**Hand-over after the visit: small walking humanoid robot**

The customer makes small drives and moulded parts for toys and appliances. They want a finished product of their own for coding clubs and homes: a ready-to-run desktop humanoid on two legs that walks, dances and obeys a phone or a spoken command. They plan 20,000 a year and want their own lines kept busy.

What it has to do:
- Stand on a shelf with 390 mm of height and 120 mm of depth. Weigh no more than 1.1 kg, so that a child lifts it with one hand.
- Stand on one bent leg, fold each knee by at least 100° and swing each leg at least 70° out to the side.
- Swing an arm through 90° in half a second, to keep time with music.
- Carry a 50 g toy hung from each hand. It need not grasp.
- Play for 50 minutes on a charge at a mean draw of 17.5 W, and recharge within 90 minutes from the adapter they already ship: 15 V, 1.5 A, 5.5 x 2.1 mm plug.
- Get up by itself after a fall. Children will also bend its limbs by hand, switched on or off, and that must not break it.

It is used indoors on tables and floors, dry, at 10 to 35 °C, by children from eight years. EN 71 and EN IEC 62115 apply, and the battery must be reachable only with a tool.

It will sell for under 300 US dollars, so factory cost has to stay below 140.

Their shop stamps and bends sheet, turns, mills, hobs, die-casts, moulds plastics and rubber, winds coils and fits circuit boards. Firms nearby do sintering, metal injection moulding, forging, extrusion, springs, heat treatment, plating and painting. Motors, bearings, cells and fasteners come from catalogues.

---

**From loads to drives**

1. **Loads at the weight limit.** 1.1 kg is 10.8 N.
   - One bent knee, 40 mm off the line of weight: 10.8 × 0.040 = 0.43 N m.
   - All the weight on the toe, 54 mm ahead of the ankle: 0.58 N m, briefly.
   - An arm held out with 50 g at 114 mm, and about 0.1 kg of arm taken at the elbow, 67.5 mm out: 0.056 + 0.066 = 0.12 N m.

   The legs decide the drive: about 0.4 N m for long, and well over 0.6 N m for moments.

2. **Seventeen axes.** Each leg has hip roll, hip pitch, knee, ankle pitch and ankle roll. Without the rolls the weight cannot cross to one foot. A hip yaw would make turning neater, but it adds two drives to the cost, so it is left out. Each arm has shoulder pitch, shoulder roll and elbow; the neck turns. Fingers are fixed hooks, since nothing must be grasped.

3. **One drive of our own, used seventeen times, whose case is the limb.** Bought servos inside shells would bring a second wall round every joint and another firm's margin seventeen times. One design gives 340,000 drives a year, which pays for moulds. The case is 35.5 mm long, 19.5 wide, and 22 thick at the nose or 27 over the motor.

4. **Coreless motor and four spur meshes.** The 12 mm motor stands parallel to the output shaft. The ratio is 51/9 × 51/11 × 43/9 × 37/10 = 464.
   - Rated: 0.34 A × 3.5 mN m/A × 464 × 0.7 = 0.38 N m, rounded down and set by 0.7 W of winding heat.
   - Peak: 0.8 A gives 0.91 N m.
   - Speed: 20,000 rpm / 464 = 260°/s unloaded.

   A worm would hold a pose without current, but a child's hand could not turn it back. The spur train can be turned by hand.

5. **Steel teeth.** At peak the last mesh carries 0.91 / 0.0074 = 123 N. Over 3.45 mm of width at module 0.4, with a form factor of 0.3, that is about 300 MPa in bending. Moulded acetal is far too weak for that. The motor comes with a brass pinion. On the three compound gears the pinion stands directly on the face of its wheel, where a hob has no run-out, so the gears are metal injection moulded. The second, third and output gears are case-hardened; the first is through-hardened.

**Joints and limbs**

6. **Limb joints held on both sides.** The output shaft runs in two ball bearings and carries a zinc horn. An acetal idler turns in the opposite wall. One yoke design spans both and serves ten joints: shoulder roll, elbow, hip pitch, knee and ankle pitch. The horn's tongue has 5° flanks, so a screw draws it tight in the nylon cheek without play. Its arm lengthens the flanks to about 15 mm, which spreads the torque in the nylon.

7. **Shoulder pitch and neck held on one side.** The shoulder drives stand 0.6 mm from the neck drive, which leaves no room for a second cheek behind them; the neck carries only the head. With the arm straight out, toy and arm tip the shaft by 0.49 N × 0.146 m + 0.98 N × 0.099 m = 0.17 N m. Over 11.45 mm between bearing centres that is about 15 N on each. A ring on the trunk reaches into the shoulder disc, 0.6 mm clear all round, and catches it in a fall.

8. **Hip servo lying across, under an arch.** With its tail pointing down, the next axis would lie at least 26 + 20 = 46 mm below. Lying across, it lies 34 mm below. The tail then rises as the leg swings out, so the pelvis has arches of 28.4 mm radius and the leg reaches 80°.

9. **Cranked thigh and shin.** Straight links folded by 100° would leave 5 mm between yoke base and thigh (17 × sin 58° − 9.75). The knee's leads stand 8 mm off that flank. The thigh's servos therefore lean forward by 10° and 22°, and the knee yoke by 32°. The knee then folds by 120°.

10. **Feet.** The sole is 98 mm long and 60 wide, and reaches 46.6 mm outward but only 13.6 inward, which leaves 46 mm between the feet. A roll of 16° with the standing leg bent brings the weight over that ankle. Rubber treads give grip.

**Trunk, power and leads**

11. **Two aluminium plates carry the trunk.** Load-bearing shells would mean dismantling joints to reach a lead. Here the 1.2 mm plates, black side walls and nylon pelvis form the frame, and the white covers come off alone.

12. **Battery behind the frame.** The three trunk servos fill the 37.6 mm between the plates. Two 18650 cells stand behind them, half out of their bay for gripping, under a cup with four screws. They hold 2.5 Ah: 7.4 V × 2.5 Ah / 17.5 W = 1.06 h. With 2 Ah it would be 0.85 h, barely over the 50 minutes, and too little once the cells age.

13. **Seven chains of three-wire leads.** No chain has more than three servos: 3 × 0.8 = 2.4 A on plugs for 2.5 A. All seventeen take 13.6 A from a 15 A pack. Leads loop behind the joints and are gripped at both sides. The main board lies behind the chest, and a duct leads sound to its microphone.

**Making**
- PA6-GF30, moulded: servo cases, yokes, links, pelvis, trunk sides, foot shells, claws. Most straight walls have 0.6° of draft; slides form cross holes. Gear centres are cored small and drilled in a jig.
- PC-ABS, moulded: white covers, helmet and palms. ABS: trim and soles. Tinted PC: visor.
- Zinc, die-cast: horns. Acetal, moulded: idlers.
- Steel, metal injection moulded: gears; the output shaft's journals are ground.
- Aluminium 5052, stamped: both plates. Rubber and foam: die-cut.
- FR4 boards: fitted and soldered in our own shop.
- Bought: motors, bearings, pins, magnets, cells, connectors, speaker, switch, charging socket, grommets, screws.

**Assembly and service**
1. Build each servo: bearing, pins, motor, gears, grease, gear case, horn, magnet, board, back case.
2. Build legs and arms. Plug in each following lead and close its cover before a cheek goes over it.
3. Screw neck and shoulder servos to the rear plate; add sides, pelvis, front plate and main board.
4. Fit the shoulder discs, hang legs and arms, and press in the grommets.
5. Screw on the back shell and plug all leads into the main board.
6. Close waist and chest; fit battery, door and head.

For service the chest panel is pulled off with a suction cup. Two screws behind it free the chest shell and expose the main board.

**Check against the brief**
- Height: met, 349 mm of 390. Depth: met, 107 mm of 120 from toe to battery door.
- Standing on a shelf switched off: missed. The robot sags, which could drop it off the shelf onto a child, so before release it needs a stand that holds it upright without power, within the 120 mm of depth. Still to be worked out are where the stand carries the trunk, with only 13 mm of depth to spare, how wide its foot must be so that a knock doesn't tip it, and how a child sets the robot on it. The model has no stand.
- Mass: met, 0.94 kg of 1.1.
- One bent knee: 0.37 N m against 0.38 rated; to be tested, as so thin a margin rests on the assumed gear efficiency of 0.7. With a toy in each hand it takes 1.04 × 9.81 × 0.040 = 0.41 N m, and the pose can be held only for a while. In poses on one leg the controller must therefore keep the knee within 30 mm of the line of weight: 1.04 × 9.81 × 0.030 = 0.31 N m. That limit isn't programmed yet. The march needs 56 × sin 25° = 24 mm.
- Knee fold 120° (at least 100°) and leg swing 80° (at least 70°): met.
- Arm through 90°: 0.35 s at unloaded speed; to be tested with the toy.
- 50 g in each hand: met, 0.12 N m against 0.38.
- 50 minutes: 63 by the rated capacity of a new pack; to be tested. 50 minutes take 17.5 W × 0.833 h / 7.4 V = 1.97 Ah, so an ageing pack falls short once it has lost a fifth of its capacity, and must then be replaced. After how many charges that happens has to be worked out from the cells' data.
- Recharge: 2.5 Ah / 2.3 A = 1.09 h plus the taper; to be tested. The cells draw up to 8.4 V × 2.3 A = 19.3 W, and the adapter gives 22.5 W.
- Walking, dancing, getting up, voice and phone control, temperature range, EN 71 and EN IEC 62115: to be tested. The battery needs a screwdriver: met.
- Bending by hand: the gears turn back, but there is no slip clutch, so a sharp blow reaches the teeth; to be tested. Its torque must first be worked out against their strength, and the servo needs a clutch if they can't bear it.
- Factory cost: not costed; parts, moulds and labour must be added up against the 140 dollars before release. One servo, one yoke for ten joints and the missing hip yaw serve it.

Accepted weak spot: the robot turns only by shuffling its feet.

Still open, besides the knee limit, sums and tests named above: it sags when switched off, until the stand is designed, and its shoulders are carried on one side, whose shaft and bearings have yet to be worked out for a child's pull on the arm.

design.py (build123d, millimetres) builds the pieces and their assembly, and ends with product, the parts list, where each made piece names the folder of its shop programs. Its other words: bodies: what moves as one, the first standing still; joins: how the copies of a body hold; joints: a tree, each at 0 in the pose drawn; couples: gears, screws, belts and cables; cables: drawn only; order: each copy with the way it comes from, and how far; show: about six seconds of the product at work; yearly: how many are made in a year; spec: the ratings, loads, sizes and flows of such a product; drives: what moves each axis; tools: tool points with their payload; balances: it walks, flies, swims or balances. Part 1 of 3:

FILE: design.py
"""FF Nova: a 349 mm desktop humanoid with seventeen bus servos of the maker's own build."""

import math
from collections import defaultdict
from functools import cache
from itertools import accumulate

from build123d import *


DRAFT = 0.6  # on the straight walls of mouldings
PLAY = 0.05  # between a moulded seat and what lies in it

# ---- Skeleton: x to the side, z up, the robot faces -y ----
HEIGHT = 349
SHOULDER_X, SHOULDER_Z = 66, 294
UPPER_ARM = 67.5
ARM_SPREAD = {-1: 14, 1: 9.5}
ELBOW_BEND = 15
HIP_X, HIP_Z = 16.5, 204.5
LEG_SPREAD = 6.5
LEG_OFFSET = 8.7  # the pitch joints lie this far outboard of the roll axes
THIGH, SHIN = 56, 55
HIP_CRANK, KNEE_CRANK, SHIN_CRANK, ANKLE_CRANK = 10, 22, 32, 15  # servos and knee yoke lean forward, so that the knee folds far
TRUNK_Z = 257  # seam between chest and waist
HEAD_Z = 310.5

# ---- Servo: z is the output axis, x runs to the tail ----
# Walls, gears, shaft
NOSE, TAIL, HALF_W, CASE_R, NOSE_R, CASE_WALL = 9.5, 26, 9.75, 1.6, 1.3, 1.1
FLANK_IN, COVER_HALF = 8.5, 8.45  # the two covers lie between the middle case's flanks
FACE, NOSE_BACK, RAISED, SPLIT = 11.5, 10.5, 13.5, 6.5
RAISED_FROM, RAISED_TO = 6, 21.2
TAIL_SCREWS = [(23.8, 6.6), (23.8, -6.6)]
NOSE_SCREWS = [(-7, 6.6), (-7, -6.6)]
POST_D, SMALL_PILOT, SMALL_CLEAR = 3.5, 1.3, 1.8
NOSE_SEAT = -8.1
THIN_WALL, SKIRT_Z = 0.85, 8.5  # ribs and side walls inside the covers
DECK_TOP, DECK_UNDER = 0.5, -0.4
LOWER_SIZE, UPPER_SIZE, BALL_D = (4, 8, 2), (6, 10, 2.5), 0.8  # bore, outside and width of the bearings MR84 and MF106
FLANGE_D, FLANGE_T, BEARING_SEAT = 11.2, 0.5, 10.2  # the MF106's flange lies inside the gear case
LOWER_BEARING, UPPER_BEARING = DECK_TOP - LOWER_SIZE[2], BEARING_SEAT - FLANGE_T
LOWER_JOURNAL, UPPER_JOURNAL, END_FLOAT = LOWER_SIZE[0] - 0.01, UPPER_SIZE[0] - 0.01, 0.15  # the shaft slides in its bearings, so that no load of assembly passes their balls
MOTOR_D, MOTOR_L, MOTOR_BOSS, MOTOR_ROOM = 12, 12, 3.4, 0.1  # the round can of a 1212 coreless motor
MOTOR_TURN, MOTOR_THREAD, TAG_PITCH, TAG_Z = 100, 3.75, 2.4, 0.6 - MOTOR_L  # its face has two M1.6 holes, in line with the tags on its end cap
MOTOR_Y, PIN_A_ANGLE, PIN_B_Y = -1.5, 5, 1.5
PIN_A_D, PIN_A_L, PIN_A_Z = 1.5, 14, -2
PIN_B_D, PIN_B_L, PIN_B_Z = 1.2, 10, 0.2
MESHES = [(0.25, 9, 51, -0.5), (0.25, 11, 51, -0.3), (0.3, 9, 43, -0.5), (0.4, 10, 37, -0.5)]  # module, pinion, wheel, the wheel's profile shift
PINION_SHIFT, PINION_ADDENDUM, WHEEL_ADDENDUM, BACKLASH = 0.5, 0.88, 1.1, 0.04  # each mesh has a contact ratio of 1.37 or more, and 1.1 at 0.08 further apart
WHEEL_Z = [(0.85, 1.85), (2.4, 3.5), (4.05, 5.65), (6.1, UPPER_BEARING - END_FLOAT)]  # wheels that overlap keep 0.3 apart at the ends of their float
PINION_TOP = [1.9, 4, 5.9, 9.8]
GEAR_FLOAT, PIN_PLAY, GEAR_ROOM = 0.15, 0.05, 0.25
CENTRES = [m * ((small + large) / 2 + PINION_SHIFT + shift) for m, small, large, shift in MESHES]
PIN_A = (CENTRES[3] * math.cos(math.radians(PIN_A_ANGLE)), CENTRES[3] * math.sin(math.radians(PIN_A_ANGLE)))
PIN_B = (PIN_A[0] + math.sqrt(CENTRES[1] ** 2 - (PIN_B_Y - PIN_A[1]) ** 2), PIN_B_Y)
MOTOR_AT = (PIN_A[0] + math.sqrt(CENTRES[0] ** 2 - (MOTOR_Y - PIN_A[1]) ** 2), MOTOR_Y)
BULGE_R = MOTOR_D / 2 + MOTOR_ROOM + 0.8  # the back of the case swells round the can
SHAFT_BODY, SHAFT_FOOT, SHAFT_TIP, SHAFT_CORE = 5, -1.6, 15.4, 2.2
SPLINE_D, SPLINE_ROOT, SPLINE_TEETH, SPLINE_PRESS = 5.9, 5.3, 25, 0.03  # 25T servo spline
SERVO_BOARD_Z, SERVO_BOARD_T, SERVO_BOARD_NOSE, SERVO_BOARD_Y, SERVO_BOARD_NOTCH = -7.3, 0.8, -8.2, 8.35, 5.5
WING_X, MOTOR_PADS = 19, MOTOR_D / 2 + 1.5  # the board runs on beside the motor, and takes its two wires so far from its axis
MAGNET_D, MAGNET_L, MAGNET_Z = 4, 1.5, SERVO_BOARD_Z + SERVO_BOARD_T + 1.8  # 1 over the sensor, and clear of the steel shaft, which would short its field
BOARD_PEGS, PEG_D = [(0, 6.7), (0, -6.7)], 1.3  # they centre the sensor under the magnet
BOARD_GRIP, WING_PROPS = (-7.4, 0), [(9.1, 7.7), (18, 7.7)]
SOCKET_AT, LEAD_PADS = (9.2, 5.4), (8.4, 0)  # under the board: the socket for the next servo's lead, and the holes that the servo's own is soldered into
SOCKET_BODY, SOCKET_H, SOCKET_FLOOR, CONTACT_PITCH = (-2, 2.5), 1.65, 0.4, 1.2  # Molex Pico-EZmate
WIRE_D = 0.6  # AWG 28 with a thin wall, which is what that plug takes
LEAD_X, LEAD_W, LEAD_Z = 11.5, 3.2, -10.05  # the lead hole in each flank
LEAD_STOP_T, LEAD_STOP_W, LEAD_STOP_HEAD = 1.25, 4.4, 0.7  # each lead has a T-shaped stop moulded on, whose head lies in a slot behind the flank
LID_Z, LID_SCREWS, LID_HEAD = LEAD_Z - 2 * LEAD_STOP_T, [(8.05, -6.6), (19.2, 6.6)], 2.8  # the cover that shuts plug and stops in
VOLTS, MOTOR_OHMS, MOTOR_LIMIT = 7.4, 4.8, 0.8  # the servo's board holds the motor's current to this many amperes
HUB_D, HORN_FOOT, HUB_TOP, TONGUE_TOP = 10, 12.5, 14.3, 16.3
TONGUE_W, HORN_ARM, TONGUE_PRESS = 8, 13, 0.02  # the horn's tongue runs on as an arm inside the cheek, and is so much tight on each flank
WEDGE, TONGUE_TAPER = 5, 2  # degrees of its flanks in section and in plan: both lock themselves
HEX_FLATS, HEX_Z, HEX_SEAT = 8.6, (13.8, 17.2), 18.6  # the horn inside shoulder disc and collar, and the seat of its screw
IDLER_D, IDLER_FLANGE, IDLER_FOOT = 9.9, 11.4, 8.1  # its flange keeps the idler in the back case, 0.5 clear of that and 0.8 of the board

# ---- Yoke and links ----
REACH, CHEEK_IN, CHEEK_T, YOKE_R = 20, 14.6, 4.2, 5
CHEEK_OUT = CHEEK_IN + CHEEK_T
SWELL, SWELL_X = 0.7, (-8, -13)  # the cheeks thicken toward the base
BASE_HOLE, BASE_HOLE_D = (5.2, 12.2), 1.8  # in the four corners of a yoke's base
INSERT_W, INSERT_SPAN, INSERT_FLOOR, INSERT_HUB, PIVOT_SEAT = 9.4, 8.4, 17.5, 6.4, 17.8
YOKE_SCREW, YOKE_PIP, PIP_D, PIP_H, YOKE_FLOOR = 6, 4.5, 2.5, 1.4, 2  # two screws and two locating pips in each yoke's base
PILOT, CLEAR, HEAD_ROOM, BOSS_D = 1.6, 2.2, 4.4, 4.4  # for the 2 mm screws
TAB_T, TAB_FROM = 1.4, 21.4
LINK_Z = FACE + PLAY + TAB_T
LINK_WALL = 1.6
SADDLE_DROP, SADDLE_NOSE = 14, 8.5
SADDLE_NOTCH = 3  # in its side walls, where a roll servo's leads turn to the back
CLAMP_W, CLAMP_T, CLAMP_FLOOR, CLAMP_GROOVE = 3.4, 1.4, 0.8, 4.3  # it holds the knee's lead on the hip's saddle
EYE_W, EYE_GAP, EYE_WALL, EYE_L = 5, 1.8, 1.1, 2.4  # the eye behind the thigh that guides the same lead: its plug passes
DISC_D, DISC_X, DISC_HUB = 28, 41.4, 13  # shoulder disc
SIDE_X, RING_D, RING_BORE, RING_X = 39.4, 22, 19.2, 43.2  # this ring of the trunk's side reaches into the disc's skirt and shuts the gap
GUARD_GAP = 0.6  # disc and collar run on their servo's shaft alone, so far clear of the trunk all round; it catches them only in a fall
SHOULDER_STOP, STOP_LUG, STOP_X = 125, 15, 40.2  # degrees each way, half the lug's angle, and where the fixed stop ends
WRIST_END, PALM_IN, PALM_END, PALM_HALF = 32.3, 2.6, 57, 9.5
SPINE_T, SPINE_X, SPINE_HALF = 1.6, (33.6, 54.6), 7.6
CLAW_SCREW, CLAW_SEAT = (38.6, 0), 2.2
FINGER_W, FINGER_GAP, THUMB_Y = 2.7, 1.2, 4.3
THUMB = [(3.4, 33.8), (-2.5, 33.8), (-2.5, 38.6, 0.5), (-7.2, 40.6, 1.5), (-7.8, 44.6, 0.8), (-5.6, 48.2, 0.6), (-2.4, 46.4, 0.6), (-0.6, 43.6, 0.5), (3.4, 44)]  # z, x
FINGER = [(3.4, 53.4), (3.4, 49.6), (-5.2, 50.6, 0.6), (-6.6, 47, 0.6), (-5.6, 44.6, 0.6), (-8, 43.2, 0.8), (-11.8, 45.8, 1.2), (-8.8, 56.4, 1.5), (2.5, 56.8), (2.5, 53.4)]
ANKLE_DROP = 2 * (SADDLE_DROP + REACH) + THIGH + SHIN
ANKLE_Z = HIP_Z - ANKLE_DROP * math.cos(math.radians(LEG_SPREAD))

# ---- Foot: origin on the floor under the ankle, x outboard ----
FOOT_X, FOOT_Y, FOOT_R = (-13.6, 46.6), (-54, 44), 24
SOLE_Z, TREAD_T, FOOT_WALL = (0.6, 5.5), 1, 1.7
FOOT_ROWS = [(5.5, -13.4, 46.4, -53.8, 43.8, 23.8), (11, -13.3, 46.1, -52, 42.6, 23), (16, -13.1, 44.8, -45, 38, 20), (21, -12.6, 41.6, -31.5, 28.5, 14),
             (25.5, -11.6, 36.2, -20.5, 20.5, 8), (28.8, -9.5, 30.8, -16.5, 16.5, 5)]  # height, inner and outer side, toe, heel, corner radius
FOOT_DECK, BAY_X, BAY_SILL = 25.5, (-11.6, 30.3), 13
LUG_R, LUG_OUT, ANKLE_INSERT_D = 9, 20, 9
SOLE_MID = sum(FOOT_X) / 2
SOLE_SCREWS = [(SOLE_MID + dx, y) for dx in (-15, 15) for y in (-34, 27)]
SOLE_SEAT, SOLE_SOCKET = 2.9, 4.5  # the sole's four screws
SOLE_PLAY, SOLE_CLEAR = 0.4, 2.4  # room round the shell's bosses, and those screws' holes (ISO 273 medium), as the two mouldings shrink differently

# ---- Trunk, drawn as seen from the front: x to the side, y up from the waist seam, z forward ----
TRUNK_FRONT, TRUNK_BACK, CHEST_FRONT, WAIST_FRONT, BACK_FACE = 11.4, -28, 32, 21, -40.5  # depths
SHELL = 1.7
SHOULDER_H, NECK_H, SHOULDER_SERVO_X = SHOULDER_Z - TRUNK_Z, 32.5, HALF_W + 0.6 + RAISED  # the three servos stand 0.6 apart
WAIST_H = HIP_Z + REACH - TRUNK_Z
NECK_NOTCH = [(13.5, 48.3), (15.5, 50.4)]
SIDE_OUTLINE = [(15.5, 50.4, 0.5), (31, 50, 20), (SIDE_X, 47.6, 2.5), (SIDE_X, 7.6, 3), (35.2, 5), (34.6, 0, 1)]
CHEST_ROWS = [(TRUNK_FRONT, 50.6, 28, 37, 43.5, 36, 11, 25, 0.1), (20, 49.9, 27.6, 36.5, 43, 35.4, 11.3, 24.7, 0.9),
              (27, 47.4, 26.4, 34.6, 41.4, 33.4, 12.4, 24, 4.2), (CHEST_FRONT, 42.6, 25, 31.2, 37.6, 30.2, 15, 24.4, 10.4)]
PANEL = [(28, 39.2, 4), (27.7, 22, 20), (26.5, 13.6, 3.5), (17, 13.6, 2), (10, 21.3, 1.5)]
PANEL_T, HOOK, HOOK_W, HOOK_T, HOOK_L, BARB = 1.3, (15, 33), 6, 1, 7, 0.6  # two hooks behind the chest panel
WAIST_TOP_X, WAIST_FOOT_X, WAIST_SEAM = 30.2, 24.6, 0.15
WAIST_FLANK = (26.4, -16, 110)  # it is hollow
WAIST_INSERT = [(21.5, -2.2, 0.8), (21.3, -7.5, 1.5), (11.5, -15, 1.5), (7, -30.4, 1.2)]
WAIST_PEGS = [(0, -8), (0, -24)]
WAIST_SCREW, WELL_D = (17.2, -21.3), 4.8
FRAME_T, BEND_R = 1.2, 1.2  # the two aluminium plates
FRONT_PLATE = NOSE + 0.1
BOSS_A, BOSS_B, BOSS_C = (31.3, 22.5), (24, 22.5), (24, 5)
HIP_H, HIP_SWEEP = HIP_Z - TRUNK_Z, 28.4  # the hip roll servos' tails swing up into arches of this radius
PELVIS_X, PELVIS_FRONT, SPINE_SIDE, PELVIS_TOP = 22.6, 17.8, 9.4, HIP_H + HIP_SWEEP + 1.2
PELVIS_FRONT_SCREW, PELVIS_REAR_SCREW, BEAM_TOP, WAIST_NOTCH = (18.6, -15.6), (14, -27.2), -18.8, -24.6
WEB_X, WEB_T, WEB_TOP = 18.9, 2.2, 6  # two webs of the pelvis stand between the plates, and take the waist's shear off them
LEG_LEAD_HOLE, LEG_GROMMET = (7.8, -22.6), (5.2, 2, 1.9)  # in the pelvis floor behind each rear cheek; the grommet's hole, wall and bore
ARM_LEAD, ARM_GROMMET = (13.3, -3), (6.4, 1.55, 3.4)  # height and depth of the hole in the side, and its grommet
SIDE_SLOTS, SIDE_SLOT_Z = (3.5, 20.4), 4  # they let heat out, and on the right a lead as well
BATTERY_W, BATTERY_T, BATTERY_H = 37.5, 19, (-23.5, 45.5)  # two 18650 cells, upright behind the rear plate
BATTERY_FRONT, BAY_PLAY, BAY_WALL = TRUNK_BACK - FRAME_T - 1.5, 0.4, 1.4
BAY_WINDOW = (-13, 13, -19.5, 15, 3)  # to the leads' tunnel, where the battery's plug lies
PLUG_AT, PLUG_L, PLUG_IN, PLUG_PITCH = (-3.5, -24), 7, 4.5, 3.5  # height and depth of the Amass MR30 pair
DOOR_T, DOOR_SCREWS, FOAM_T = 1.5, [(side * 23.6, h) for side in (-1, 1) for h in (-2.5, 44)], 2
PORT, PORT_FLAT, SPANNER_D = (30.1, 13.7), 3.5, 14.6  # switch and charging socket: a flat keys each, and a 10 mm socket fits over its nut
SPEAKER, SPEAKER_D, SPEAKER_T = (-29.3, 34.4), 15, 3.5
MIC, MIC_PORT, MIC_HOLE, DUCT_D, DUCT_BORE, GASKET_T = (-21.4, 29.4), 0.5, 0.8, 4, 1.6, 1.5  # the microphone listens through the chest
BOARD_X, BOARD_H, BOARD_T, BOARD_Z = 29, (8, 44.5), 1.6, FRONT_PLATE + 4
BOARD_SCREWS, BOARD_HOLE = [(x, h) for x in (-25, 25) for h in (12, 40.5)], 2.7
SOCKETS = {"right hip": (-10.6, 11.8), "left hip": (10.6, 11.8), "right knee": (-3.9, 11.8), "left knee": (3.9, 11.8), "right arm": (-17.3, 11.8), "left arm": (17.3, 11.8),
           "trunk": (-5, 21.1), "speaker": (-11.1, 21.1), "switch": (-16.6, 21.1), "charger": (16.6, 21.1)}  # on the main board
TWO_WAYS, BATTERY_PADS, BATTERY_PAD_D = ("speaker", "switch", "charger"), (0, 16.3), 1.5
COLLAR_FOOT = NECK_NOTCH[0][1] + 0.55
COLLAR_RECESS = (3.2, 11.8, 2.6)  # in its front: half width, back wall and depth from the top
HUB_BORE = DISC_HUB + 2 * GUARD_GAP

# ---- Head: rows of height, half width, front and back ----
BRIM = 21.8
JAW_ROWS = [(0, 11.8, -13.5, 12), (3.6, 15.6, -17, 16.5), (11.5, 18, -19.5, 19.3), (BRIM, 19.5, -21, 20.5)]
CROWN_ROWS = [(BRIM, 19.8, -21.8, 20.8), (29, 18.3, -20.2, 19.5), (34.4, 16.4, -17.6, 17.4), (36.4, 14.8, -15.6, 15.6), (37.7, 10.2, -11, 11), (HEIGHT - HEAD_Z, 3.5, -3.7, 3.7)]
HEAD_FULL, HEAD_WALL, VISOR_EDGE = 2.7, 1.5, -9.5
VISOR = [(22, BRIM + 3), (21, 12.4), (11.3, 8.6, 1), (9.6, -3)]
HEAD_SCREW, NECK_SCREWS = (5, 18), [(0, -5.4), (0, 5.4)]


# ---- Drawing helpers ----
def sin(degrees):
    return math.sin(math.radians(degrees))


def cos(degrees):
    return math.cos(math.radians(degrees))


def lean(depth, draft=DRAFT):
    """What a drafted wall gives way over this depth."""
    return abs(depth) * math.tan(math.radians(draft))


def shape(corners):
    """A closed outline through (x, y) or (x, y, radius) corners."""
    if sum(a[0] * b[1] - a[1] * b[0] for a, b in zip(corners, [*corners[1:], corners[0]])) < 0:
        corners = corners[::-1]
    spots, runs, edges = [Vector(*c[:2]) for c in corners], [], []
    for k, (corner, here) in enumerate(zip(corners, spots)):
        back, on = (spots[k - 1] - here).normalized(), (spots[(k + 1) % len(spots)] - here).normalized()
        r, half = corner[2] if len(corner) > 2 else 0, back.get_angle(on) / 2
        run = r * cos(half) / sin(half)
        runs.append((here + back * run, here + (back + on).normalized() * (r / sin(half) - r), here + on * run, r))
    for (start, middle, end, r), following in zip(runs, [*runs[1:], runs[0]]):
        if r:
            edges.append(Edge.make_three_point_arc(start, middle, end))
        edges.append(Edge.make_line(end, following[0]))
    return Face(Wire(edges))


def rect(x0, x1, y0, y1, r=0):
    return shape([(x0, y0, r), (x1, y0, r), (x1, y1, r), (x0, y1, r)])


def disc(d, x=0, y=0):
    return Face(Wire.make_circle(d / 2, Plane((x, y, 0))))


def oblong(w, x0, x1):
    with BuildSketch() as slot:
        with Locations(((x0 + x1) / 2, 0)):
            SlotCenterToCenter(abs(x1 - x0), w)
    return slot.face()


def both_sides(half):
    """The corners of a right half, and their mirror images."""
    return [*half, *((-c[0], *c[1:]) for c in reversed(half))]


def pair(spot):
    return [(side * spot[0], spot[1]) for side in (-1, 1)]


def inset(corners, by):
    """The corners of the outline that lies so far inside; by may give a distance for each side."""
    count, spots = len(corners), [Vector(*c[:2]) for c in corners]
    by = by if isinstance(by, list) else [by] * count
    sense = math.copysign(1, sum(a.cross(b).Z for a, b in zip(spots, spots[1:] + spots[:1])))
    ways = [(b - a).normalized() for a, b in zip(spots, spots[1:] + spots[:1])]
    out = []
    for k, corner in enumerate(corners):
        u, v = ways[k - 1], ways[k]
        turn = u.cross(v).Z * sense
        spot = spots[k] + (v * by[k - 1] - u * by[k]) / turn
        r = corner[2] if len(corner) > 2 else 0
        out.append((spot.X, spot.Y, max(r - math.copysign(1, turn) * min(by[k - 1], by[k]), 0.3) if r else 0))
    return out


def prism(outline, z0, z1, draft=0, on=Plane.XY):
    """The outline extruded from z0 to z1 over a plane; it narrows on the way by the draft."""
    with BuildPart() as part:
        extrude(outline, amount=abs(z1 - z0), dir=(0, 0, 1), taper=draft)
        if z1 < z0:
            mirror(about=Plane.XY, mode=Mode.REPLACE)
    return on.offset(z0).location * part.solid()


def pad(outline, z0, z1, draft=0, on=Plane.XY):
    add(prism(outline, z0, z1, draft, on))


def pocket(outline, z0, z1, draft=0, on=Plane.XY):
    add(prism(outline, z0, z1, draft, on), mode=Mode.SUBTRACT)


def holes(d, spots, z0, z1, draft=0, on=Plane.XY):
    add([prism(disc(d, *spot), z0, z1, draft, on) for spot in spots], mode=Mode.SUBTRACT)


def bosses(d, spots, z0, z1, draft=DRAFT, on=Plane.XY):
    add([prism(disc(d, *spot), z0, z1, draft, on) for spot in spots])


def lead_in(d, spots, z, way, size=0.3, on=Plane.XY):
    """A chamfer in the mouth of holes that run from z along way."""
    holes(d + 2 * size + 0.2, spots, z - 0.1 * way, z + way * (size + 0.05), 45, on)


def turned(profile):
    """A solid of revolution about z through (radius, z) corners."""
    with BuildPart() as part:
        revolve(Plane.XZ.location * shape(profile), Axis.Z)
    return part.solid()


def flow(rows, count):
    """Rows at even steps, on curves that pass through the given ones and never overshoot them."""
    steps = [math.hypot(b[0] - a[0], max(abs(v - u) for u, v in zip(a[1:], b[1:]))) for a, b in zip(rows, rows[1:])]
    rates = [[(v - u) / h for u, v in zip(a, b)] for a, b, h in zip(rows, rows[1:], steps)]
    slopes = [rates[0], *([2 * p * q / (p + q) if p * q > 0 else 0 for p, q in zip(a, b)] for a, b in zip(rates, rates[1:])), rates[-1]]
    starts, out = [0, *accumulate(steps)], []
    for i in range(count):
        s = i * starts[-1] / (count - 1)
        k = max(j for j in range(len(steps)) if starts[j] <= s)
        t, h = (s - starts[k]) / steps[k], steps[k]
        out.append([(1 + 2 * t) * (1 - t) ** 2 * a + t * (1 - t) ** 2 * h * p + t * t * (3 - 2 * t) * b + t * t * (t - 1) * h * q for a, b, p, q in zip(rows[k], rows[k + 1], slopes[k], slopes[k + 1])])
    return out


def skin(rows, outline, count=9, z0=None, z1=None):
    """A smooth solid along z through outline(*row); z0 and z1 move its ends, for the room inside a shell."""
    rows = flow(rows, count)
    first, last = rows[0][0], rows[-1][0]
    z0, z1 = first if z0 is None else z0, last if z1 is None else z1
    with BuildPart() as part:
        loft([Pos(0, 0, z0 + (row[0] - first) * (z1 - z0) / (last - first)) * outline(*row[1:]) for row in rows])
    return part.solid()


def plane(origin, x_dir, z_dir):
    return Plane(origin=origin, x_dir=x_dir, z_dir=z_dir)


ALONG_X = plane((0, 0, 0), (0, 1, 0), (1, 0, 0))  # sketch axes y, z
ALONG_Y = plane((0, 0, 0), (0, 0, 1), (0, 1, 0))  # sketch axes z, x
CENTRE = [(0, 0)]


# ---- Servo ----
def teeth(module, count, shift, addendum):
    """An involute spur gear, 20 degrees, with round roots and a tooth on +x."""
    pitch = module * count / 2
    base, root, tip = pitch * cos(20), pitch + module * (shift - 1.25), pitch + module * (shift + addendum)
    roll = lambda r: math.tan(a := math.acos(min(base / r, 1))) - a
    half = lambda r: (math.pi / 2 + 2 * shift * sin(20) / cos(20) - BACKLASH / module / 2) / count + roll(pitch) - roll(r)
    at = lambda r, angle: Vector(r * math.cos(angle), r * math.sin(angle))
    low, step, edges = max(base, root + 0.3 * module), 2 * math.pi / count, []
    for k in range(count):
        rise, fall = ([at(r, k * step + way * half(r)) for r in (low, (2 * low + tip) / 3, tip)] for way in (-1, 1))
        edges += [Edge.make_three_point_arc(*rise), Edge.make_line(rise[2], fall[2]), Edge.make_three_point_arc(*fall[::-1]),
                  Edge.make_three_point_arc(fall[0], at(root, (k + 0.5) * step), at(low, (k + 1) * step - half(low)))]
    return Face(Wire(edges))


def pinion(stage):
    module, small, _, _ = MESHES[stage]
    return teeth(module, small, PINION_SHIFT, PINION_ADDENDUM)


def wheel(stage):
    module, _, large, shift = MESHES[stage]
    return teeth(module, large, shift, WHEEL_ADDENDUM)


def wheel_d(stage):
    module, _, large, shift = MESHES[stage]
    return module * (large + 2 * (shift + WHEEL_ADDENDUM))


def on_motor(x, y):
    """A place in the case, given from the motor's axis with x toward its tags."""
    return (MOTOR_AT[0] + x * cos(MOTOR_TURN) - y * sin(MOTOR_TURN), MOTOR_Y + x * sin(MOTOR_TURN) + y * cos(MOTOR_TURN))


MOTOR_SCREW = on_motor(-MOTOR_THREAD, 0)


def cover_blank(way):
    return prism(rect(0.07 - NOSE, TAIL - 0.07, -COVER_HALF, COVER_HALF, 0.3), way * SPLIT, way * RAISED, DRAFT)


def cover(back, face):
    """A cover's blank: the two end walls and the stepped plate, from the split outward; face is its height at the nose."""
    wall, step, tail = CASE_WALL, RAISED - CASE_WALL, TAIL - 0.07
    way = -1 if back else 1
    view = lambda corners: shape([(way * c[1], c[0], *c[2:]) for c in corners])
    with BuildPart() as part:
        add(cover_blank(way))
        add(prism(view(stepped(face, -1)), -HALF_W, HALF_W, on=ALONG_Y), mode=Mode.INTERSECT)
        pocket(view([(wall - NOSE, SPLIT - 1), (wall + 0.1 - NOSE, face - wall), (RAISED_FROM + wall, face - wall), (RAISED_FROM + wall + 0.1, step), (RAISED_TO - 0.9, step),
                     (RAISED_TO - 0.85, FACE - wall), (tail - wall - 0.1, FACE - wall), (tail - wall, SPLIT - 1)]), -HALF_W, HALF_W, on=ALONG_Y)
    return part.part


def stepped(face, foot):
    """The outline of a flank in x and height: it stands out over motor and gear pins."""
    return [(-NOSE - 0.03, foot), (-NOSE - 0.03, face, NOSE_R), (RAISED_FROM, face), (RAISED_FROM + 0.3, RAISED, 0.5), (RAISED_TO - 0.05, RAISED, 0.3), (RAISED_TO, FACE), (TAIL + 1, FACE), (TAIL + 1, foot)]


def side_walls(x0, x1, z0, z1):
    """Two walls along a cover's open sides, from z0 toward the split."""
    walls = [prism(rect(x0, x1, *sorted((side * (COVER_HALF - THIN_WALL - 0.08), side * HALF_W))), z0, z1, DRAFT) for side in (-1, 1)]
    add([wall & cover_blank(math.copysign(1, z0)) for wall in walls])


def lead_notch(width, inner):
    """The way of the leads through both sides of a case, from so far off its middle outward; it is open to the back."""
    x0, x1 = LEAD_X - width / 2, LEAD_X + width / 2
    for side in (-1, 1):
        pocket(shape([(-RAISED - 1, x0 - 0.05), (LEAD_Z, x0, 0.6), (LEAD_Z, x1, 0.6), (-RAISED - 1, x1 + 0.05)]), side * inner, side * (HALF_W + 1), on=ALONG_Y)


PINS = [(PIN_A_D, PIN_A, PIN_A_Z, PIN_A_L), (PIN_B_D, PIN_B, PIN_B_Z, PIN_B_L)]
PIN_BOSS_Z = [PINION_TOP[3] + GEAR_FLOAT, PINION_TOP[2] + GEAR_FLOAT]


def gear_case(stock=0.0):
    """The cover over the gears; stock is what the drill takes out of the pin holes."""
    ceiling, roof, rib = FACE - CASE_WALL + 0.1, RAISED - CASE_WALL + 0.1, THIN_WALL / 2 + 0.08
    (ax, ay), (bx, by), inside = PIN_A, PIN_B, COVER_HALF - 0.4
    with BuildPart() as case:
        add(cover(False, FACE))
        bosses(POST_D, TAIL_SCREWS + NOSE_SCREWS, ceiling, SPLIT)
        bosses(FLANGE_D + 2.6, CENTRE, ceiling, BEARING_SEAT)
        # Each pin's boss stands in a cross of ribs that ends on the side walls; the first is also webbed to the bearing's seat.
        side_walls(3, TAIL - 0.5, ceiling, SKIRT_Z)
        side_walls(RAISED_FROM + 0.6, RAISED_TO - 0.5, roof, ceiling)
        bosses(4, [PIN_A], roof, PIN_BOSS_Z[0])
        bosses(3.3, [PIN_B], roof, PIN_BOSS_Z[1])
        pad(rect(RAISED_FROM + 0.6, ax, ay - 1.5, ay + 1.5), roof, BEARING_SEAT, DRAFT)
        pad(rect(ax - rib, ax + rib, -inside, inside), roof, BEARING_SEAT, DRAFT)
        pad(rect(ax, RAISED_TO - 0.5, by - rib, by + rib), roof, BEARING_SEAT, DRAFT)
        pad(rect(bx - rib, bx + rib, -inside, inside), roof, SKIRT_Z, DRAFT)
        holes(wheel_d(3) + 2 * GEAR_ROOM + 0.1, CENTRE, SKIRT_Z - 0.1, BEARING_SEAT, DRAFT)
        holes(UPPER_SIZE[1] - 0.04, CENTRE, SPLIT, RAISED)
        lead_in(UPPER_SIZE[1], CENTRE, BEARING_SEAT, 1, 0.15)
        for (d, place, foot, length), mouth in zip(PINS, PIN_BOSS_Z):
            holes(d - 2 * stock, [place], mouth, foot + length + 0.3)
            lead_in(d, [place], mouth, 1, 0.2)
        holes(SMALL_CLEAR, TAIL_SCREWS, SPLIT, FACE)
        holes(SMALL_PILOT, NOSE_SCREWS, SPLIT, FACE - 0.85)
    return case.part


@cache
def make_gear_case():
    return gear_case()


def middle_case(stock=0.0):
    """Deck, end walls and the two unbroken flanks that are the limb's front and back; stock is what drill and reamer take out of the gears' centres."""
    (ax, ay), bearing_d, board_top = PIN_A, LOWER_SIZE[1], SERVO_BOARD_Z + SERVO_BOARD_T
    with BuildPart() as case:
        for way, face, deck in ((1, FACE, DECK_TOP), (-1, NOSE_BACK, DECK_UNDER)):
            with BuildPart() as half:
                pad(rect(-NOSE, TAIL, -HALF_W, HALF_W, CASE_R), DECK_TOP, way * RAISED, DRAFT)
                add(prism(shape([(way * z, x, *r) for x, z, *r in stepped(face, -2)]), -HALF_W - 1, HALF_W + 1, on=ALONG_Y), mode=Mode.INTERSECT)
                far = lean(RAISED + 1 - way * deck)
                pocket(rect(CASE_WALL - NOSE - far, TAIL - CASE_WALL + far, -FLANK_IN - far, FLANK_IN + far, 1), way * (RAISED + 1), deck, DRAFT)
                pocket(rect(-NOSE - 1, TAIL + 1, -FLANK_IN - far - 0.01, FLANK_IN + far + 0.01), way * (RAISED + 1), way * SPLIT, DRAFT)
        for end in (SPLIT, -SPLIT):
            for x, y in TAIL_SCREWS + NOSE_SCREWS:
                corner = [sorted((v - math.copysign(POST_D / 2, v), math.copysign(limit, v))) for v, limit in ((x, abs(x) + 1.9), (y, FLANK_IN + 0.5))]
                pad(rect(*corner[0], *corner[1], POST_D / 2), DECK_TOP - 0.5, end, DRAFT)
        holes(wheel_d(1) + 2 * GEAR_ROOM + 0.1, [PIN_B], SPLIT, WHEEL_Z[1][0] - 0.5, DRAFT)
        bosses(bearing_d + 2.4, CENTRE, DECK_UNDER, LOWER_BEARING - 0.9)
        bosses(4, [PIN_A], DECK_UNDER, PIN_A_Z - 0.9)
        pad(rect(bearing_d / 2, ax, ay - 0.5, ay + 0.5), DECK_UNDER, PIN_A_Z, DRAFT)
        pad(rect(ax - 0.5, ax + 0.5, -FLANK_IN - 0.5, FLANK_IN + 0.5), DECK_UNDER, PIN_A_Z, DRAFT)
        bosses(3, [PIN_B], DECK_TOP, WHEEL_Z[1][0] - PLAY)
        holes(wheel_d(0) + 2 * GEAR_ROOM, [PIN_A], WHEEL_Z[1][0], DECK_TOP)
        holes(MOTOR_D + 2 * MOTOR_ROOM, [MOTOR_AT], DECK_UNDER, DECK_UNDER - 3)
        # The board is pressed onto two pegs; two props bear the push on its socket and wing.
        for spots, half in ((BOARD_PEGS, 1.1), (WING_PROPS, 0.7)):
            for x, y in spots:
                pad(rect(x - half, x + half, *sorted((y - math.copysign(half, y), math.copysign(FLANK_IN + 0.5, y)))), DECK_UNDER, board_top, DRAFT)
        bosses(PEG_D + 0.04, BOARD_PEGS, board_top, SERVO_BOARD_Z + 0.3, 0)
        bosses(PEG_D + 0.04, BOARD_PEGS, SERVO_BOARD_Z + 0.3, SERVO_BOARD_Z + PLAY, 30)
        x, y = BOARD_GRIP
        pad(rect(x - 0.7, x + 0.7, y - 0.7, y + 0.7), DECK_UNDER, board_top, DRAFT)
        pad(rect(0.5 - NOSE, x, y - 0.5, y + 0.5), DECK_UNDER, 0.5 - SPLIT, DRAFT)
        holes(bearing_d - 0.04, CENTRE, DECK_TOP, LOWER_BEARING)
        lead_in(bearing_d, CENTRE, DECK_TOP, -1, 0.25)
        holes(bearing_d - 1, CENTRE, DECK_TOP, -SPLIT)
        # The motor's boss is a snug fit in its reamed hole; one screw draws the can up to the deck and keeps it from turning.
        holes(MOTOR_BOSS - 2 * stock, [MOTOR_AT], WHEEL_Z[1][0], DECK_UNDER)
        holes(SMALL_CLEAR, [MOTOR_SCREW], DECK_TOP, DECK_UNDER)
        # The pins are pushed into blind holes of their own size, and the gear case shuts them in.
        for d, place, foot, _ in PINS:
            holes(d - 2 * stock, [place], SPLIT, foot)
        holes(SMALL_CLEAR, NOSE_SCREWS, SPLIT, -SPLIT)
        holes(SMALL_PILOT, TAIL_SCREWS, SPLIT, -SPLIT)
        lead_notch(LEAD_W, FLANK_IN - 1)
    return case.part


@cache
def make_middle_case():
    return middle_case()


LEAD_WELL = (RAISED_FROM + 0.95, RAISED_TO - THIN_WALL)
LEAD_SLOT, SLOT_LIP = FLANK_IN + PLAY - LEAD_STOP_HEAD, 7.1  # two lips stand behind the heads of the leads' stops


@cache
def make_back_case():
    """Its raised part is a well round motor and leads, which the lead cover shuts."""
    floor, edge, under_board = CASE_WALL - NOSE_BACK, COVER_HALF - 0.06, SERVO_BOARD_Z - PLAY
    with BuildPart() as case:
        add(cover(True, NOSE_BACK))
        add(prism(disc(2 * BULGE_R + 0.04, *MOTOR_AT), CASE_WALL - FACE, LID_Z, DRAFT) & prism(rect(LEAD_WELL[1], TAIL, -HALF_W, HALF_W), -SPLIT, -RAISED))
        pocket(rect(*LEAD_WELL, -HALF_W, HALF_W), -SPLIT, -RAISED, DRAFT)
        side_walls(RAISED_FROM + 0.5, RAISED_TO - 0.3, LID_Z, under_board)
        bosses(3.1, LID_SCREWS, LID_Z, under_board)
        for side in (-1, 1):
            pad(rect(LEAD_X - 3.2, LEAD_X + 3.2, *sorted((side * SLOT_LIP, side * (LEAD_SLOT + 0.2)))), LID_Z, LEAD_Z + 0.8, DRAFT)
        pocket(rect(RAISED_FROM, TAIL, -HALF_W, HALF_W), LID_Z, -RAISED - 1)
        holes(MOTOR_D + 2 * MOTOR_ROOM + 0.1, [MOTOR_AT], -SPLIT, LID_Z, 0.5)
        lead_notch(LEAD_W - 0.4, SLOT_LIP - 0.3)
        lead_notch(LEAD_STOP_W + 0.1, LEAD_SLOT)
        bosses(POST_D, TAIL_SCREWS, CASE_WALL - FACE, -SPLIT)
        for x, y in NOSE_SCREWS:
            pad(rect(CASE_WALL - NOSE - 0.5, x + 2.6, *sorted((y - math.copysign(2.6, y), math.copysign(edge, y))), 0.4), floor, -SPLIT)
            pocket(rect(-NOSE - 1, x + 1.7, *sorted((y - math.copysign(1.7, y), math.copysign(HALF_W + 1, y))), 1.6), -NOSE_BACK, NOSE_SEAT)
        for x, y in (BOARD_GRIP, *BOARD_PEGS):
            pad(rect(x - 1.2, x + (1.2 if y else 0.6), y - 0.6, y + 0.6), floor, SERVO_BOARD_Z)
        # A rib at the tail runs on as a lip that registers in the middle case.
        pad(rect(TAIL - CASE_WALL - 1, TAIL - CASE_WALL - 0.1, -3.4, 3.4), -SPLIT - 1.5, 1 - SPLIT)
        pad(rect(TAIL - CASE_WALL - 1.05, TAIL - CASE_WALL + 0.3, -3.5, 3.5), CASE_WALL - FACE, -SPLIT, DRAFT)
        holes(IDLER_D + 0.2, CENTRE, -NOSE_BACK, floor)
        holes(SMALL_CLEAR, TAIL_SCREWS + NOSE_SCREWS, -SPLIT, -FACE)
        holes(SMALL_PILOT, LID_SCREWS, LID_Z, under_board)
    return case.part


@cache
def make_lead_cover():
    """Lies flush between the flanks; its two tongues close their notches to holes, and hold the leads' stops in."""
    edge, tongue_half = COVER_HALF - 0.05, LEAD_W / 2 - PLAY
    with BuildPart() as lid:
        pad(rect(RAISED_FROM + 0.2, RAISED_TO - 0.03, -edge, edge, 0.3), LID_Z, -RAISED, 2)
        bosses(2 * BULGE_R - 0.05, [MOTOR_AT], LID_Z, -RAISED, 2)
        pad(rect(LEAD_X - tongue_half, LEAD_X + tongue_half, 0.15 - HALF_W, HALF_W - 0.15), LID_Z, -RAISED, 2)
        holes(SMALL_CLEAR, LID_SCREWS, LID_Z, -RAISED)
        holes(LID_HEAD + 0.1, LID_SCREWS, -RAISED, (LID_HEAD + 0.1 - SMALL_CLEAR) / 2 - RAISED, 45)
    return lid.part


@cache
def make_lead_stop():
    """Moulded onto a lead's three wires; z runs outward along them from the flank's inner face."""
    section = lambda w, t: oblong(t, (t - w) / 2, (w - t) / 2)
    with BuildPart() as stop:
        pad(section(LEAD_STOP_W, LEAD_STOP_T), 0, -LEAD_STOP_HEAD)
        pad(section(LEAD_W - 0.1, LEAD_STOP_T), 0, HALF_W - FLANK_IN - 0.1)
        pocket(section(3 * WIRE_D, WIRE_D), -1, HALF_W)
    return stop.part


def web(inner, outer, face, floor):
    """Cuts a ring out of a wheel's face between hub and rim."""
    add(turned([(inner, face), (inner + 0.15, floor), (outer - 0.15, floor), (outer, face)]), mode=Mode.SUBTRACT)


def compound_gear(stage):
    """The wheel of one mesh with the pinion of the next on top."""
    (low, high), pin_d, top = WHEEL_Z[stage], PIN_B_D if stage == 1 else PIN_A_D, PINION_TOP[stage + 1]
    foot = DECK_TOP + PLAY if stage == 0 else low
    with BuildPart() as gear:
        pad(wheel(stage), low, high)
        web(2.9 if stage == 2 else 2.1, wheel_d(stage) / 2 - 5 * MESHES[stage][0], high, low + 0.6 * (high - low))
        pad(pinion(stage + 1), high, top)
        if foot < low:
            bosses(3.2, CENTRE, low, foot, 0)
        holes(pin_d + PIN_PLAY, CENTRE, foot, top)
    return gear.part


@cache
def make_first_gear():
    return compound_gear(0)


@cache
def make_second_gear():
    return compound_gear(1)


@cache
def make_third_gear():
    return compound_gear(2)


def spline(less=0.0):
    """The serrated end of the output shaft, with a tooth on +x."""
    tip, root, pitch = (SPLINE_D - less) / 2, (SPLINE_ROOT - less) / 2, 360 / SPLINE_TEETH
    tooth = [(root, -0.4), (tip, -0.1), (tip, 0.1), (root, 0.4)]
    return shape([(r * cos((k + part) * pitch), r * sin((k + part) * pitch)) for k in range(SPLINE_TEETH) for r, part in tooth])


def output_gear(stock=0.0, tapped=True):
    """Output gear and shaft in one; stock is what the grinder takes off the two journals."""
    (low, shoulder), body, neck = WHEEL_Z[3], SHAFT_BODY / 2, HORN_FOOT - 0.2
    lower, upper = LOWER_JOURNAL / 2 + stock, UPPER_JOURNAL / 2 + stock
    with BuildPart() as gear:
        pad(wheel(3), low, shoulder)
        web(UPPER_JOURNAL / 2 + 0.4, FLANGE_D / 2 + 0.35, shoulder, shoulder - 0.35)  # only the upper bearing's inner ring touches
        web(body + 0.03, wheel_d(3) / 2 - 5 * MESHES[3][0], low, low + 1.7)
        add(prism(spline(), neck, SHAFT_TIP) & prism(disc(SPLINE_ROOT - 0.1), SHAFT_TIP, neck, -45))
        add(turned([(0, SHAFT_FOOT), (lower - 0.15, SHAFT_FOOT), (lower, SHAFT_FOOT + 0.3), (lower, DECK_TOP), (body - 0.03, DECK_TOP), (body + 0.03, low), (body + 0.03, shoulder),
                    (upper, shoulder), (upper, neck - 0.1), (SPLINE_D / 2 + 0.01, neck), (0, neck)]))
        holes(SHAFT_CORE, CENTRE, SHAFT_FOOT, 5, 1)
        holes(2 if tapped else 1.6, CENTRE, SHAFT_TIP, SHAFT_TIP - 5)  # M2
        holes(1.6, CENTRE, SHAFT_TIP, SHAFT_TIP - 6.7)
    return gear.part


@cache
def make_output_gear():
    return output_gear()


@cache
def make_magnet_holder():
    """Its stem is glued into the shaft's hollow end."""
    cup, top = MAGNET_D / 2 + 1.1, MAGNET_Z + MAGNET_L + 0.8
    with BuildPart() as holder:
        add(turned([(0, MAGNET_Z), (cup, MAGNET_Z), (cup - 0.03, top), (1.7, top + 0.6), (1.65, SHAFT_FOOT), (0, SHAFT_FOOT)]))
        bosses(SHAFT_CORE - 0.1, CENTRE, SHAFT_FOOT, SHAFT_FOOT + 3, 1)
        holes(MAGNET_D + 0.12, CENTRE, MAGNET_Z, MAGNET_Z + MAGNET_L)
    return holder.part


def tongue_half(x):
    """Half the width of a hub's tongue at its foot: it narrows toward the yoke's base."""
    return TONGUE_W / 2 + x * sin(TONGUE_TAPER) / cos(TONGUE_TAPER)


def along_x(half):
    """The outline with these corners and their mirror images across x."""
    return shape([*half, *((x, -y, *r) for x, y, *r in reversed(half))])


def tongue(d, arm=0.0):
    """The tongue on a hub of this diameter, with an arm toward the yoke's base."""
    tail = max(arm, d / 2 + 1)
    plan = along_x([(d, tongue_half(d)), (-tail, tongue_half(-tail), 0.8)])
    return prism(plan, HUB_TOP, TONGUE_TOP, WEDGE) & prism(oblong(d, -arm, 0) if arm else disc(d), HUB_TOP, TONGUE_TOP, 3)


def spline_socket(top):
    """Cuts a horn's bore: it is pressed onto the spline until it seats on the shaft's tip."""
    pocket(spline(SPLINE_PRESS), HORN_FOOT, SHAFT_TIP)
    lead_in(SPLINE_ROOT, CENTRE, HORN_FOOT, 1, 0.4)
    holes(CLEAR, CENTRE, SHAFT_TIP, top)


@cache
def make_horn():
    with BuildPart() as horn:
        pad(disc(HUB_D), HUB_TOP, HORN_FOOT, 2)
        add(tongue(HUB_D, HORN_ARM))
        pocket(rect(1.3 - HORN_ARM, 0.6 - HUB_D / 2, -2.3, 2.3, 1.2), TONGUE_TOP, HUB_TOP + 0.9, 3)
        spline_socket(TONGUE_TOP)
    return horn.part


def hexagon(flats):
    return shape([(flats / 2 / cos(30) * cos(a), flats / 2 / cos(30) * sin(a), 0.4) for a in range(0, 360, 60)])


@cache
def make_hex_horn():
    """For the three servos in the trunk: the trunk's side passes over it."""
    with BuildPart() as horn:
        pad(disc(HUB_D), HEX_Z[0], HORN_FOOT, 2)
        pad(hexagon(HEX_FLATS), *HEX_Z, 1)
        spline_socket(HEX_Z[1])
    return horn.part


@cache
def make_idler():
    """It goes into the back case from inside, and turns in its bore."""
    neck = IDLER_FOOT + 0.8
    with BuildPart() as idler:
        pad(disc(IDLER_FLANGE), IDLER_FOOT, neck)
        pad(disc(IDLER_D), neck, HUB_TOP, DRAFT)
        add(tongue(IDLER_D - 0.15))
        holes(IDLER_D - 3.2, CENTRE, IDLER_FOOT, HUB_TOP - 1.4, 2)
        bosses(BOSS_D - 0.6, CENTRE, HUB_TOP, PIVOT_SEAT - 6.4)
        holes(PILOT, CENTRE, IDLER_FOOT, TONGUE_TOP)
    return idler.part


def servo_board_outline():
    y, can = SERVO_BOARD_Y, MOTOR_D / 2 + 0.2
    nose, flank = NOSE_SCREWS[0][0] + SERVO_BOARD_NOTCH / 2, NOSE_SCREWS[0][1] - SERVO_BOARD_NOTCH / 2
    half = [(nose, y, 0.5), (nose, flank, 0.6), (SERVO_BOARD_NOSE, flank, 0.5)]
    end, wing = MOTOR_AT[0] - can, MOTOR_Y + can
    return [(end, -y, 0.5), (end, wing, can), (WING_X, wing, 0.5), (WING_X, y, 0.5), *half, *((x, -y, r) for x, y, r in reversed(half))]


@cache
def make_servo_board():
    with BuildPart() as board:
        pad(shape(servo_board_outline()), 0, SERVO_BOARD_T)
        holes(PEG_D, BOARD_PEGS, 0, SERVO_BOARD_T)
    return board.part


def plug_outline(ways, less=0.0):
    """A lead's plug: its wires leave toward +x, and its two ears key it and take their pull."""
    (back, mouth), body = SOCKET_BODY, ways * CONTACT_PITCH / 2 + 0.1 - less
    return along_x([(mouth, body), (back + 1.7 - less, body), (back + 1.7 - less, body + 0.2), (back + 0.5 + less, body + 0.2)])

@cache
def lead_socket(ways):
    half = ways * CONTACT_PITCH / 2 + 0.9
    with BuildPart() as socket:
        pad(rect(*SOCKET_BODY, -half, half), 0, SOCKET_H)
        pocket(plug_outline(ways, 0.01), SOCKET_H, SOCKET_FLOOR)
    return socket.part


@cache
def lead_plug(ways):
    with BuildPart() as plug:
        pad(plug_outline(ways), SOCKET_FLOOR, SOCKET_H)
    return plug.part


@cache
def make_motor():
    """Origin in the front face; two solder tags lie on the step of the end cap."""
    cap = 1.2 - MOTOR_L
    with BuildPart() as motor:
        pad(disc(MOTOR_D), 0, cap)
        pad(disc(MOTOR_D - 3), cap, -MOTOR_L)
        bosses(MOTOR_BOSS, CENTRE, 0, 0.8, 0)
        holes(1.06, CENTRE, 1, 1 - MOTOR_L)
        holes(7.6, CENTRE, -2.4, 3 - MOTOR_L)
        holes(1.6, pair((MOTOR_THREAD, 0)), 0, -2.2)  # M1.6
        for y in (-TAG_PITCH / 2, TAG_PITCH / 2):
            pad(rect(MOTOR_D / 2 - 2, MOTOR_D / 2 - 0.4, y - 0.5, y + 0.5), TAG_Z - 0.15, TAG_Z + 0.15)
    return motor.part


@cache
def make_motor_rotor():
    """Armature, shaft and the brass pinion that the motor is sold with."""
    with BuildPart() as rotor:
        bosses(1, CENTRE, 1.2 - MOTOR_L, PINION_TOP[0] - DECK_UNDER, 0)
        bosses(7, CENTRE, -2.5, 3.1 - MOTOR_L, 0)
        pad(pinion(0), DECK_TOP + 0.1 - DECK_UNDER, PINION_TOP[0] - DECK_UNDER)
    return rotor.part


def ring(bore, outside, width):
    with BuildPart() as part:
        pad(disc(outside), 0, width)
        holes(bore, CENTRE, 0, width)
    return part.part


def inner_ring(bore, outside, width):
    with BuildPart() as inner:
        add(ring(bore, bore + 1.1, width))
        add(Pos(0, 0, (width - BALL_D) / 2) * ring(bore + 1, (bore + outside) / 2 + BALL_D, BALL_D))
    return inner.part


def outer_ring(bore, outside, width, flanged=False):
    with BuildPart() as outer:
        add(ring(bore + 1.2, outside, width))
        if flanged:
            add(ring(outside - 0.5, FLANGE_D, FLANGE_T))
        holes((bore + outside) / 2 + BALL_D + 0.1, CENTRE, (width - BALL_D) / 2 - PLAY, (width + BALL_D) / 2 + PLAY)
    return outer.part


def pin(d, length):
    with BuildPart() as part:
        pad(disc(d), 0, length)
        chamfer(part.edges().filter_by(GeomType.CIRCLE), d / 10)
    return part.part


def pan_screw(d, length, head, high, point):
    with BuildPart() as screw:
        add(turned([(0, -length), (d / 2 - point[0], -length), (d / 2, point[1] - length), (d / 2, 0), (head / 2, 0), (head / 2, 0.55 * high), (0.34 * head, high), (0, high)]))
        for x, y in ((0.27, 0.06), (0.06, 0.27)):
            pocket(rect(-x * head, x * head, -y * head, y * head), high, 0.4 * high)
    return screw.part


@cache
def tapping_screw(d, length):
    return pan_screw(d, length, 1.9 * d, 0.83 * d, (0.4 * d, 0.8 * d))


@cache
def machine_screw(d, length):
    return pan_screw(d, length, 2 * d, 0.8 * d + 0.1 * (d > 2), (0.12 * d, 0.12 * d))


@cache
def make_cover_screw():
    """Countersunk, for plastics; origin in the top of its head."""
    r, head = 0.8, LID_HEAD / 2
    with BuildPart() as screw:
        add(turned([(0, -5), (r - 0.3, -5), (r, -4.5), (r, r - head - PLAY), (head, -PLAY), (head, 0), (0, 0)]))
        for x, y in ((0.75, 0.17), (0.17, 0.75)):
            pocket(rect(-x, x, -y, y), 0, -0.55)
    return screw.part


# ---- Yokes, links, hands and feet ----
YOKE_PARTING = YOKE_R - REACH
YOKE_SCREWS, YOKE_PIPS = [(0, -YOKE_SCREW), (0, YOKE_SCREW)], [(-YOKE_PIP, 0), (YOKE_PIP, 0)]


def tongue_slot(tip, on):
    """Cuts the slot for a hub's tongue into a cheek's inner face: open toward +x, with a flared mouth that turns the tongue into line."""
    end, seat, mouth = -HORN_ARM - 0.3, TONGUE_W / 2 + 0.2, tip + 1
    half = lambda x: tongue_half(x) - TONGUE_PRESS
    plan = along_x([(mouth, half(seat) + lean(mouth - seat, 10)), (seat, half(seat)), (end, half(end), 0.6)])
    depth = shape([(HUB_TOP, end), (TONGUE_TOP, end), (TONGUE_TOP + lean(mouth - end), mouth), (HUB_TOP, mouth)])
    add(on.location * (prism(plan, HUB_TOP, INSERT_FLOOR, WEDGE) & prism(depth, -HALF_W, HALF_W, on=ALONG_Y)), mode=Mode.SUBTRACT)


def yoke_seat(on, spots=YOKE_SCREWS):
    """Two pips and two pilot holes where a yoke's base is screwed on; on has z toward the yoke and y along its axis."""
    bosses(PIP_D, YOKE_PIPS, 0, PIP_H, 3, on)
    holes(PILOT, spots, 0, -4.6, on=on)
    lead_in(PILOT, spots, 0, -1, 0.2, on)


def cheek_pivot(on):
    """Cuts a cheek's slot for the hub, and its seat for the pivot insert."""
    tongue_slot(HALF_W, on)
    pocket(oblong(INSERT_W + 0.15, -INSERT_SPAN, 0), CHEEK_OUT + SWELL, INSERT_FLOOR, on=on)
    holes(INSERT_HUB + 0.1, CENTRE, TONGUE_TOP, CHEEK_OUT, on=on)


def between_tabs(on, reach):
    """The room for a servo's tail: it opens toward the nose by the draft."""
    z = FACE + PLAY
    return on.location * prism(shape(both_sides([(z, TAIL + PLAY), (z + lean(reach), TAIL + PLAY - reach)])), -HALF_W - 3, HALF_W + 3, on=ALONG_Y)


def bulge_room(on, side):
    """The room for the swelling round the motor, in the tab on this side of a link."""
    return prism(disc(2 * BULGE_R + 0.3, MOTOR_AT[0], -side * MOTOR_Y), side * (FACE - 0.1), side * (LINK_Z + 1), on=on)


def tabs(on, backs=(-1, 1)):
    """Two tabs that straddle a servo's tail, with their screw holes; on is the servo's frame, backs the sides that its back can lie on."""
    for side in (-1, 1):
        tab = prism(along_x([(TAB_FROM, HALF_W - 0.6, 1.5), (TAIL + 0.6, HALF_W - 0.5)]), side * FACE, side * LINK_Z, on=on) - between_tabs(on, 6)
        add(tab - bulge_room(on, side) if side in backs else tab)
    holes(SMALL_CLEAR, TAIL_SCREWS, -LINK_Z, LINK_Z, on=on)


@cache
def make_yoke():
    """One yoke for the shoulder roll, elbow, hip pitch, knee and ankle pitch joints: z is the joint's axis, and the base lies at -x."""
    base_in, end, give = CHEEK_T - REACH, HALF_W + 1, lean(YOKE_PARTING)
    r = HALF_W - give
    with BuildSketch() as cheek:
        with BuildLine():
            tangent = (r * sin(DRAFT), r * cos(DRAFT))
            flank = [tangent, (YOKE_PARTING, HALF_W), (-REACH - 1, HALF_W - lean(YOKE_R + 1))]
            top, bottom = (FilletPolyline(*[(x, side * y) for x, y in flank], radius=60) for side in (1, -1))
            Line(top @ 1, bottom @ 1)
            ThreePointArc(bottom @ 0, (r, 0), top @ 0)
        make_face()
    with BuildPart() as yoke:
        pad(shape(both_sides([(CHEEK_OUT, end), (CHEEK_OUT, SWELL_X[0], 30), (CHEEK_OUT + SWELL, SWELL_X[1], 20), (CHEEK_OUT + SWELL, -REACH, YOKE_R)])), -end, end, on=ALONG_Y)
        add(prism(cheek.face(), -CHEEK_OUT - 1, CHEEK_OUT + 1), mode=Mode.INTERSECT)
        rim = [e for f in yoke.faces() if abs(f.normal_at().Y) < 1e-3 and f.center().X < 1 for e in f.edges() if abs((e % 0.5).Y) < 0.5 or e.center().X > 1]
        fillet(rim, 1.4)
        pocket(shape(both_sides([(CHEEK_IN + lean(REACH), end), (CHEEK_IN - 0.1, base_in, 1)])), -end, end, on=ALONG_Y)
        for side in (-1, 1):
            on = plane((0, 0, 0), (1, 0, 0), (0, 0, side))
            # The base is bevelled inside, so that the servo swings to 120 degrees.
            pocket(shape([(base_in + 0.1, side * 6.1), (base_in - 2, side * (HALF_W + 0.4)), (base_in + 0.1, side * (HALF_W + 0.4))]), 1.1 - CHEEK_IN, CHEEK_IN - 1.1)
            cheek_pivot(on)
        holes(CLEAR, YOKE_SCREWS, -REACH, base_in, on=ALONG_X)
        holes(BASE_HOLE_D, [(y, side * z) for y, z in pair(BASE_HOLE) for side in (-1, 1)], -REACH, base_in, on=ALONG_X)
        holes(HEAD_ROOM, YOKE_SCREWS, base_in, YOKE_FLOOR - REACH, on=ALONG_X)
        holes(PIP_D + 0.12, YOKE_PIPS, -REACH, PIP_H + 0.3 - REACH, on=ALONG_X)
        lead_in(PIP_D, YOKE_PIPS, -REACH, 1, on=ALONG_X)
    return yoke.part


def pivot_cap(outline, top, ring_d):
    """What closes a pivot from outside: its flange holds the cheek on the tongue, and the pivot screw draws its hub down on the tongue's top."""
    with BuildPart() as cap:
        pad(outline, INSERT_FLOOR, top, 2)
        bosses(INSERT_HUB, CENTRE, INSERT_FLOOR, TONGUE_TOP)
        bosses(ring_d, CENTRE, top, top + 0.5, 20)
        holes(5.2, CENTRE, top + 0.5, PIVOT_SEAT, 12 * 2.1 / (top + 0.5 - PIVOT_SEAT))
        holes(CLEAR, CENTRE, TONGUE_TOP, top)
    return cap.part


@cache
def make_pivot_insert():
    return pivot_cap(oblong(INSERT_W, -INSERT_SPAN, 0), CHEEK_OUT + 0.2, 7.6)


@cache
def make_ankle_insert():
    return pivot_cap(disc(ANKLE_INSERT_D), LUG_OUT + 0.5, 7)


SERVO = Plane.XY
SADDLE_SEAT = plane((LEG_OFFSET, -SADDLE_DROP, 0), (0, 0, 1), (0, -1, 0))


@cache
def make_saddle():
    """Carries a roll servo on the base of a pitch yoke; drawn in the servo's frame."""
    flank, end = -HALF_W - PLAY, TAIL + PLAY + 1.2
    with BuildPart() as saddle:
        pad(shape([(-SADDLE_NOSE, flank), (-SADDLE_NOSE, -SADDLE_DROP, 1.2), (end + lean(23), -SADDLE_DROP, 3), (end, HALF_W - 0.2, 3.2),
                   (TAB_FROM + lean(20), HALF_W - 0.2, 1.5), (TAB_FROM, flank)]), -LINK_Z, LINK_Z)
        # The room between the tabs opens upward by the draft; the end wall stops half way up, so that the tabs can close on the case.
        between = prism(shape(both_sides([(FACE + PLAY, flank), (FACE + PLAY + lean(21), flank + 21)])), 0, end + 1, on=plane((0, 0, 0), (0, 0, -1), (1, 0, 0)))
        add(between - prism(shape([(TAIL + PLAY, flank - 1), (TAIL + PLAY + lean(10), 0), (end + 2, 0), (end + 2, flank - 1)]), -LINK_Z, LINK_Z), mode=Mode.SUBTRACT)
        holes(SMALL_CLEAR, TAIL_SCREWS, -LINK_Z, LINK_Z)
        add([bulge_room(SERVO, side) & prism(rect(TAB_FROM - 1, TAIL, flank, HALF_W), -CHEEK_IN, CHEEK_IN) for side in (-1, 1)], mode=Mode.SUBTRACT)
        # Pockets under the servo leave ribs and the two screw bosses.
        up = plane((0, 0, 0), (0, 0, 1), (0, 1, 0))
        for z0, z1 in ((2.6, LINK_Z - LINK_WALL), (LINK_WALL - LINK_Z, -2.6)):
            for x0, x1 in ((LINK_WALL - SADDLE_NOSE, LEG_OFFSET - 0.7), (LEG_OFFSET + 0.7, TAIL - 1.6)):
                pocket(rect(z0, z1, x0, x1, 1), flank, LINK_WALL - SADDLE_DROP, 2, up)
            wall = sorted(math.copysign(z, z0) for z in (-LEAD_Z, LINK_Z + 1))
            pocket(rect(*wall, LEAD_X - LEAD_W / 2, LEAD_X + LEAD_W / 2), flank, flank - SADDLE_NOTCH, 2, up)
        yoke_seat(SADDLE_SEAT)
    return saddle.part
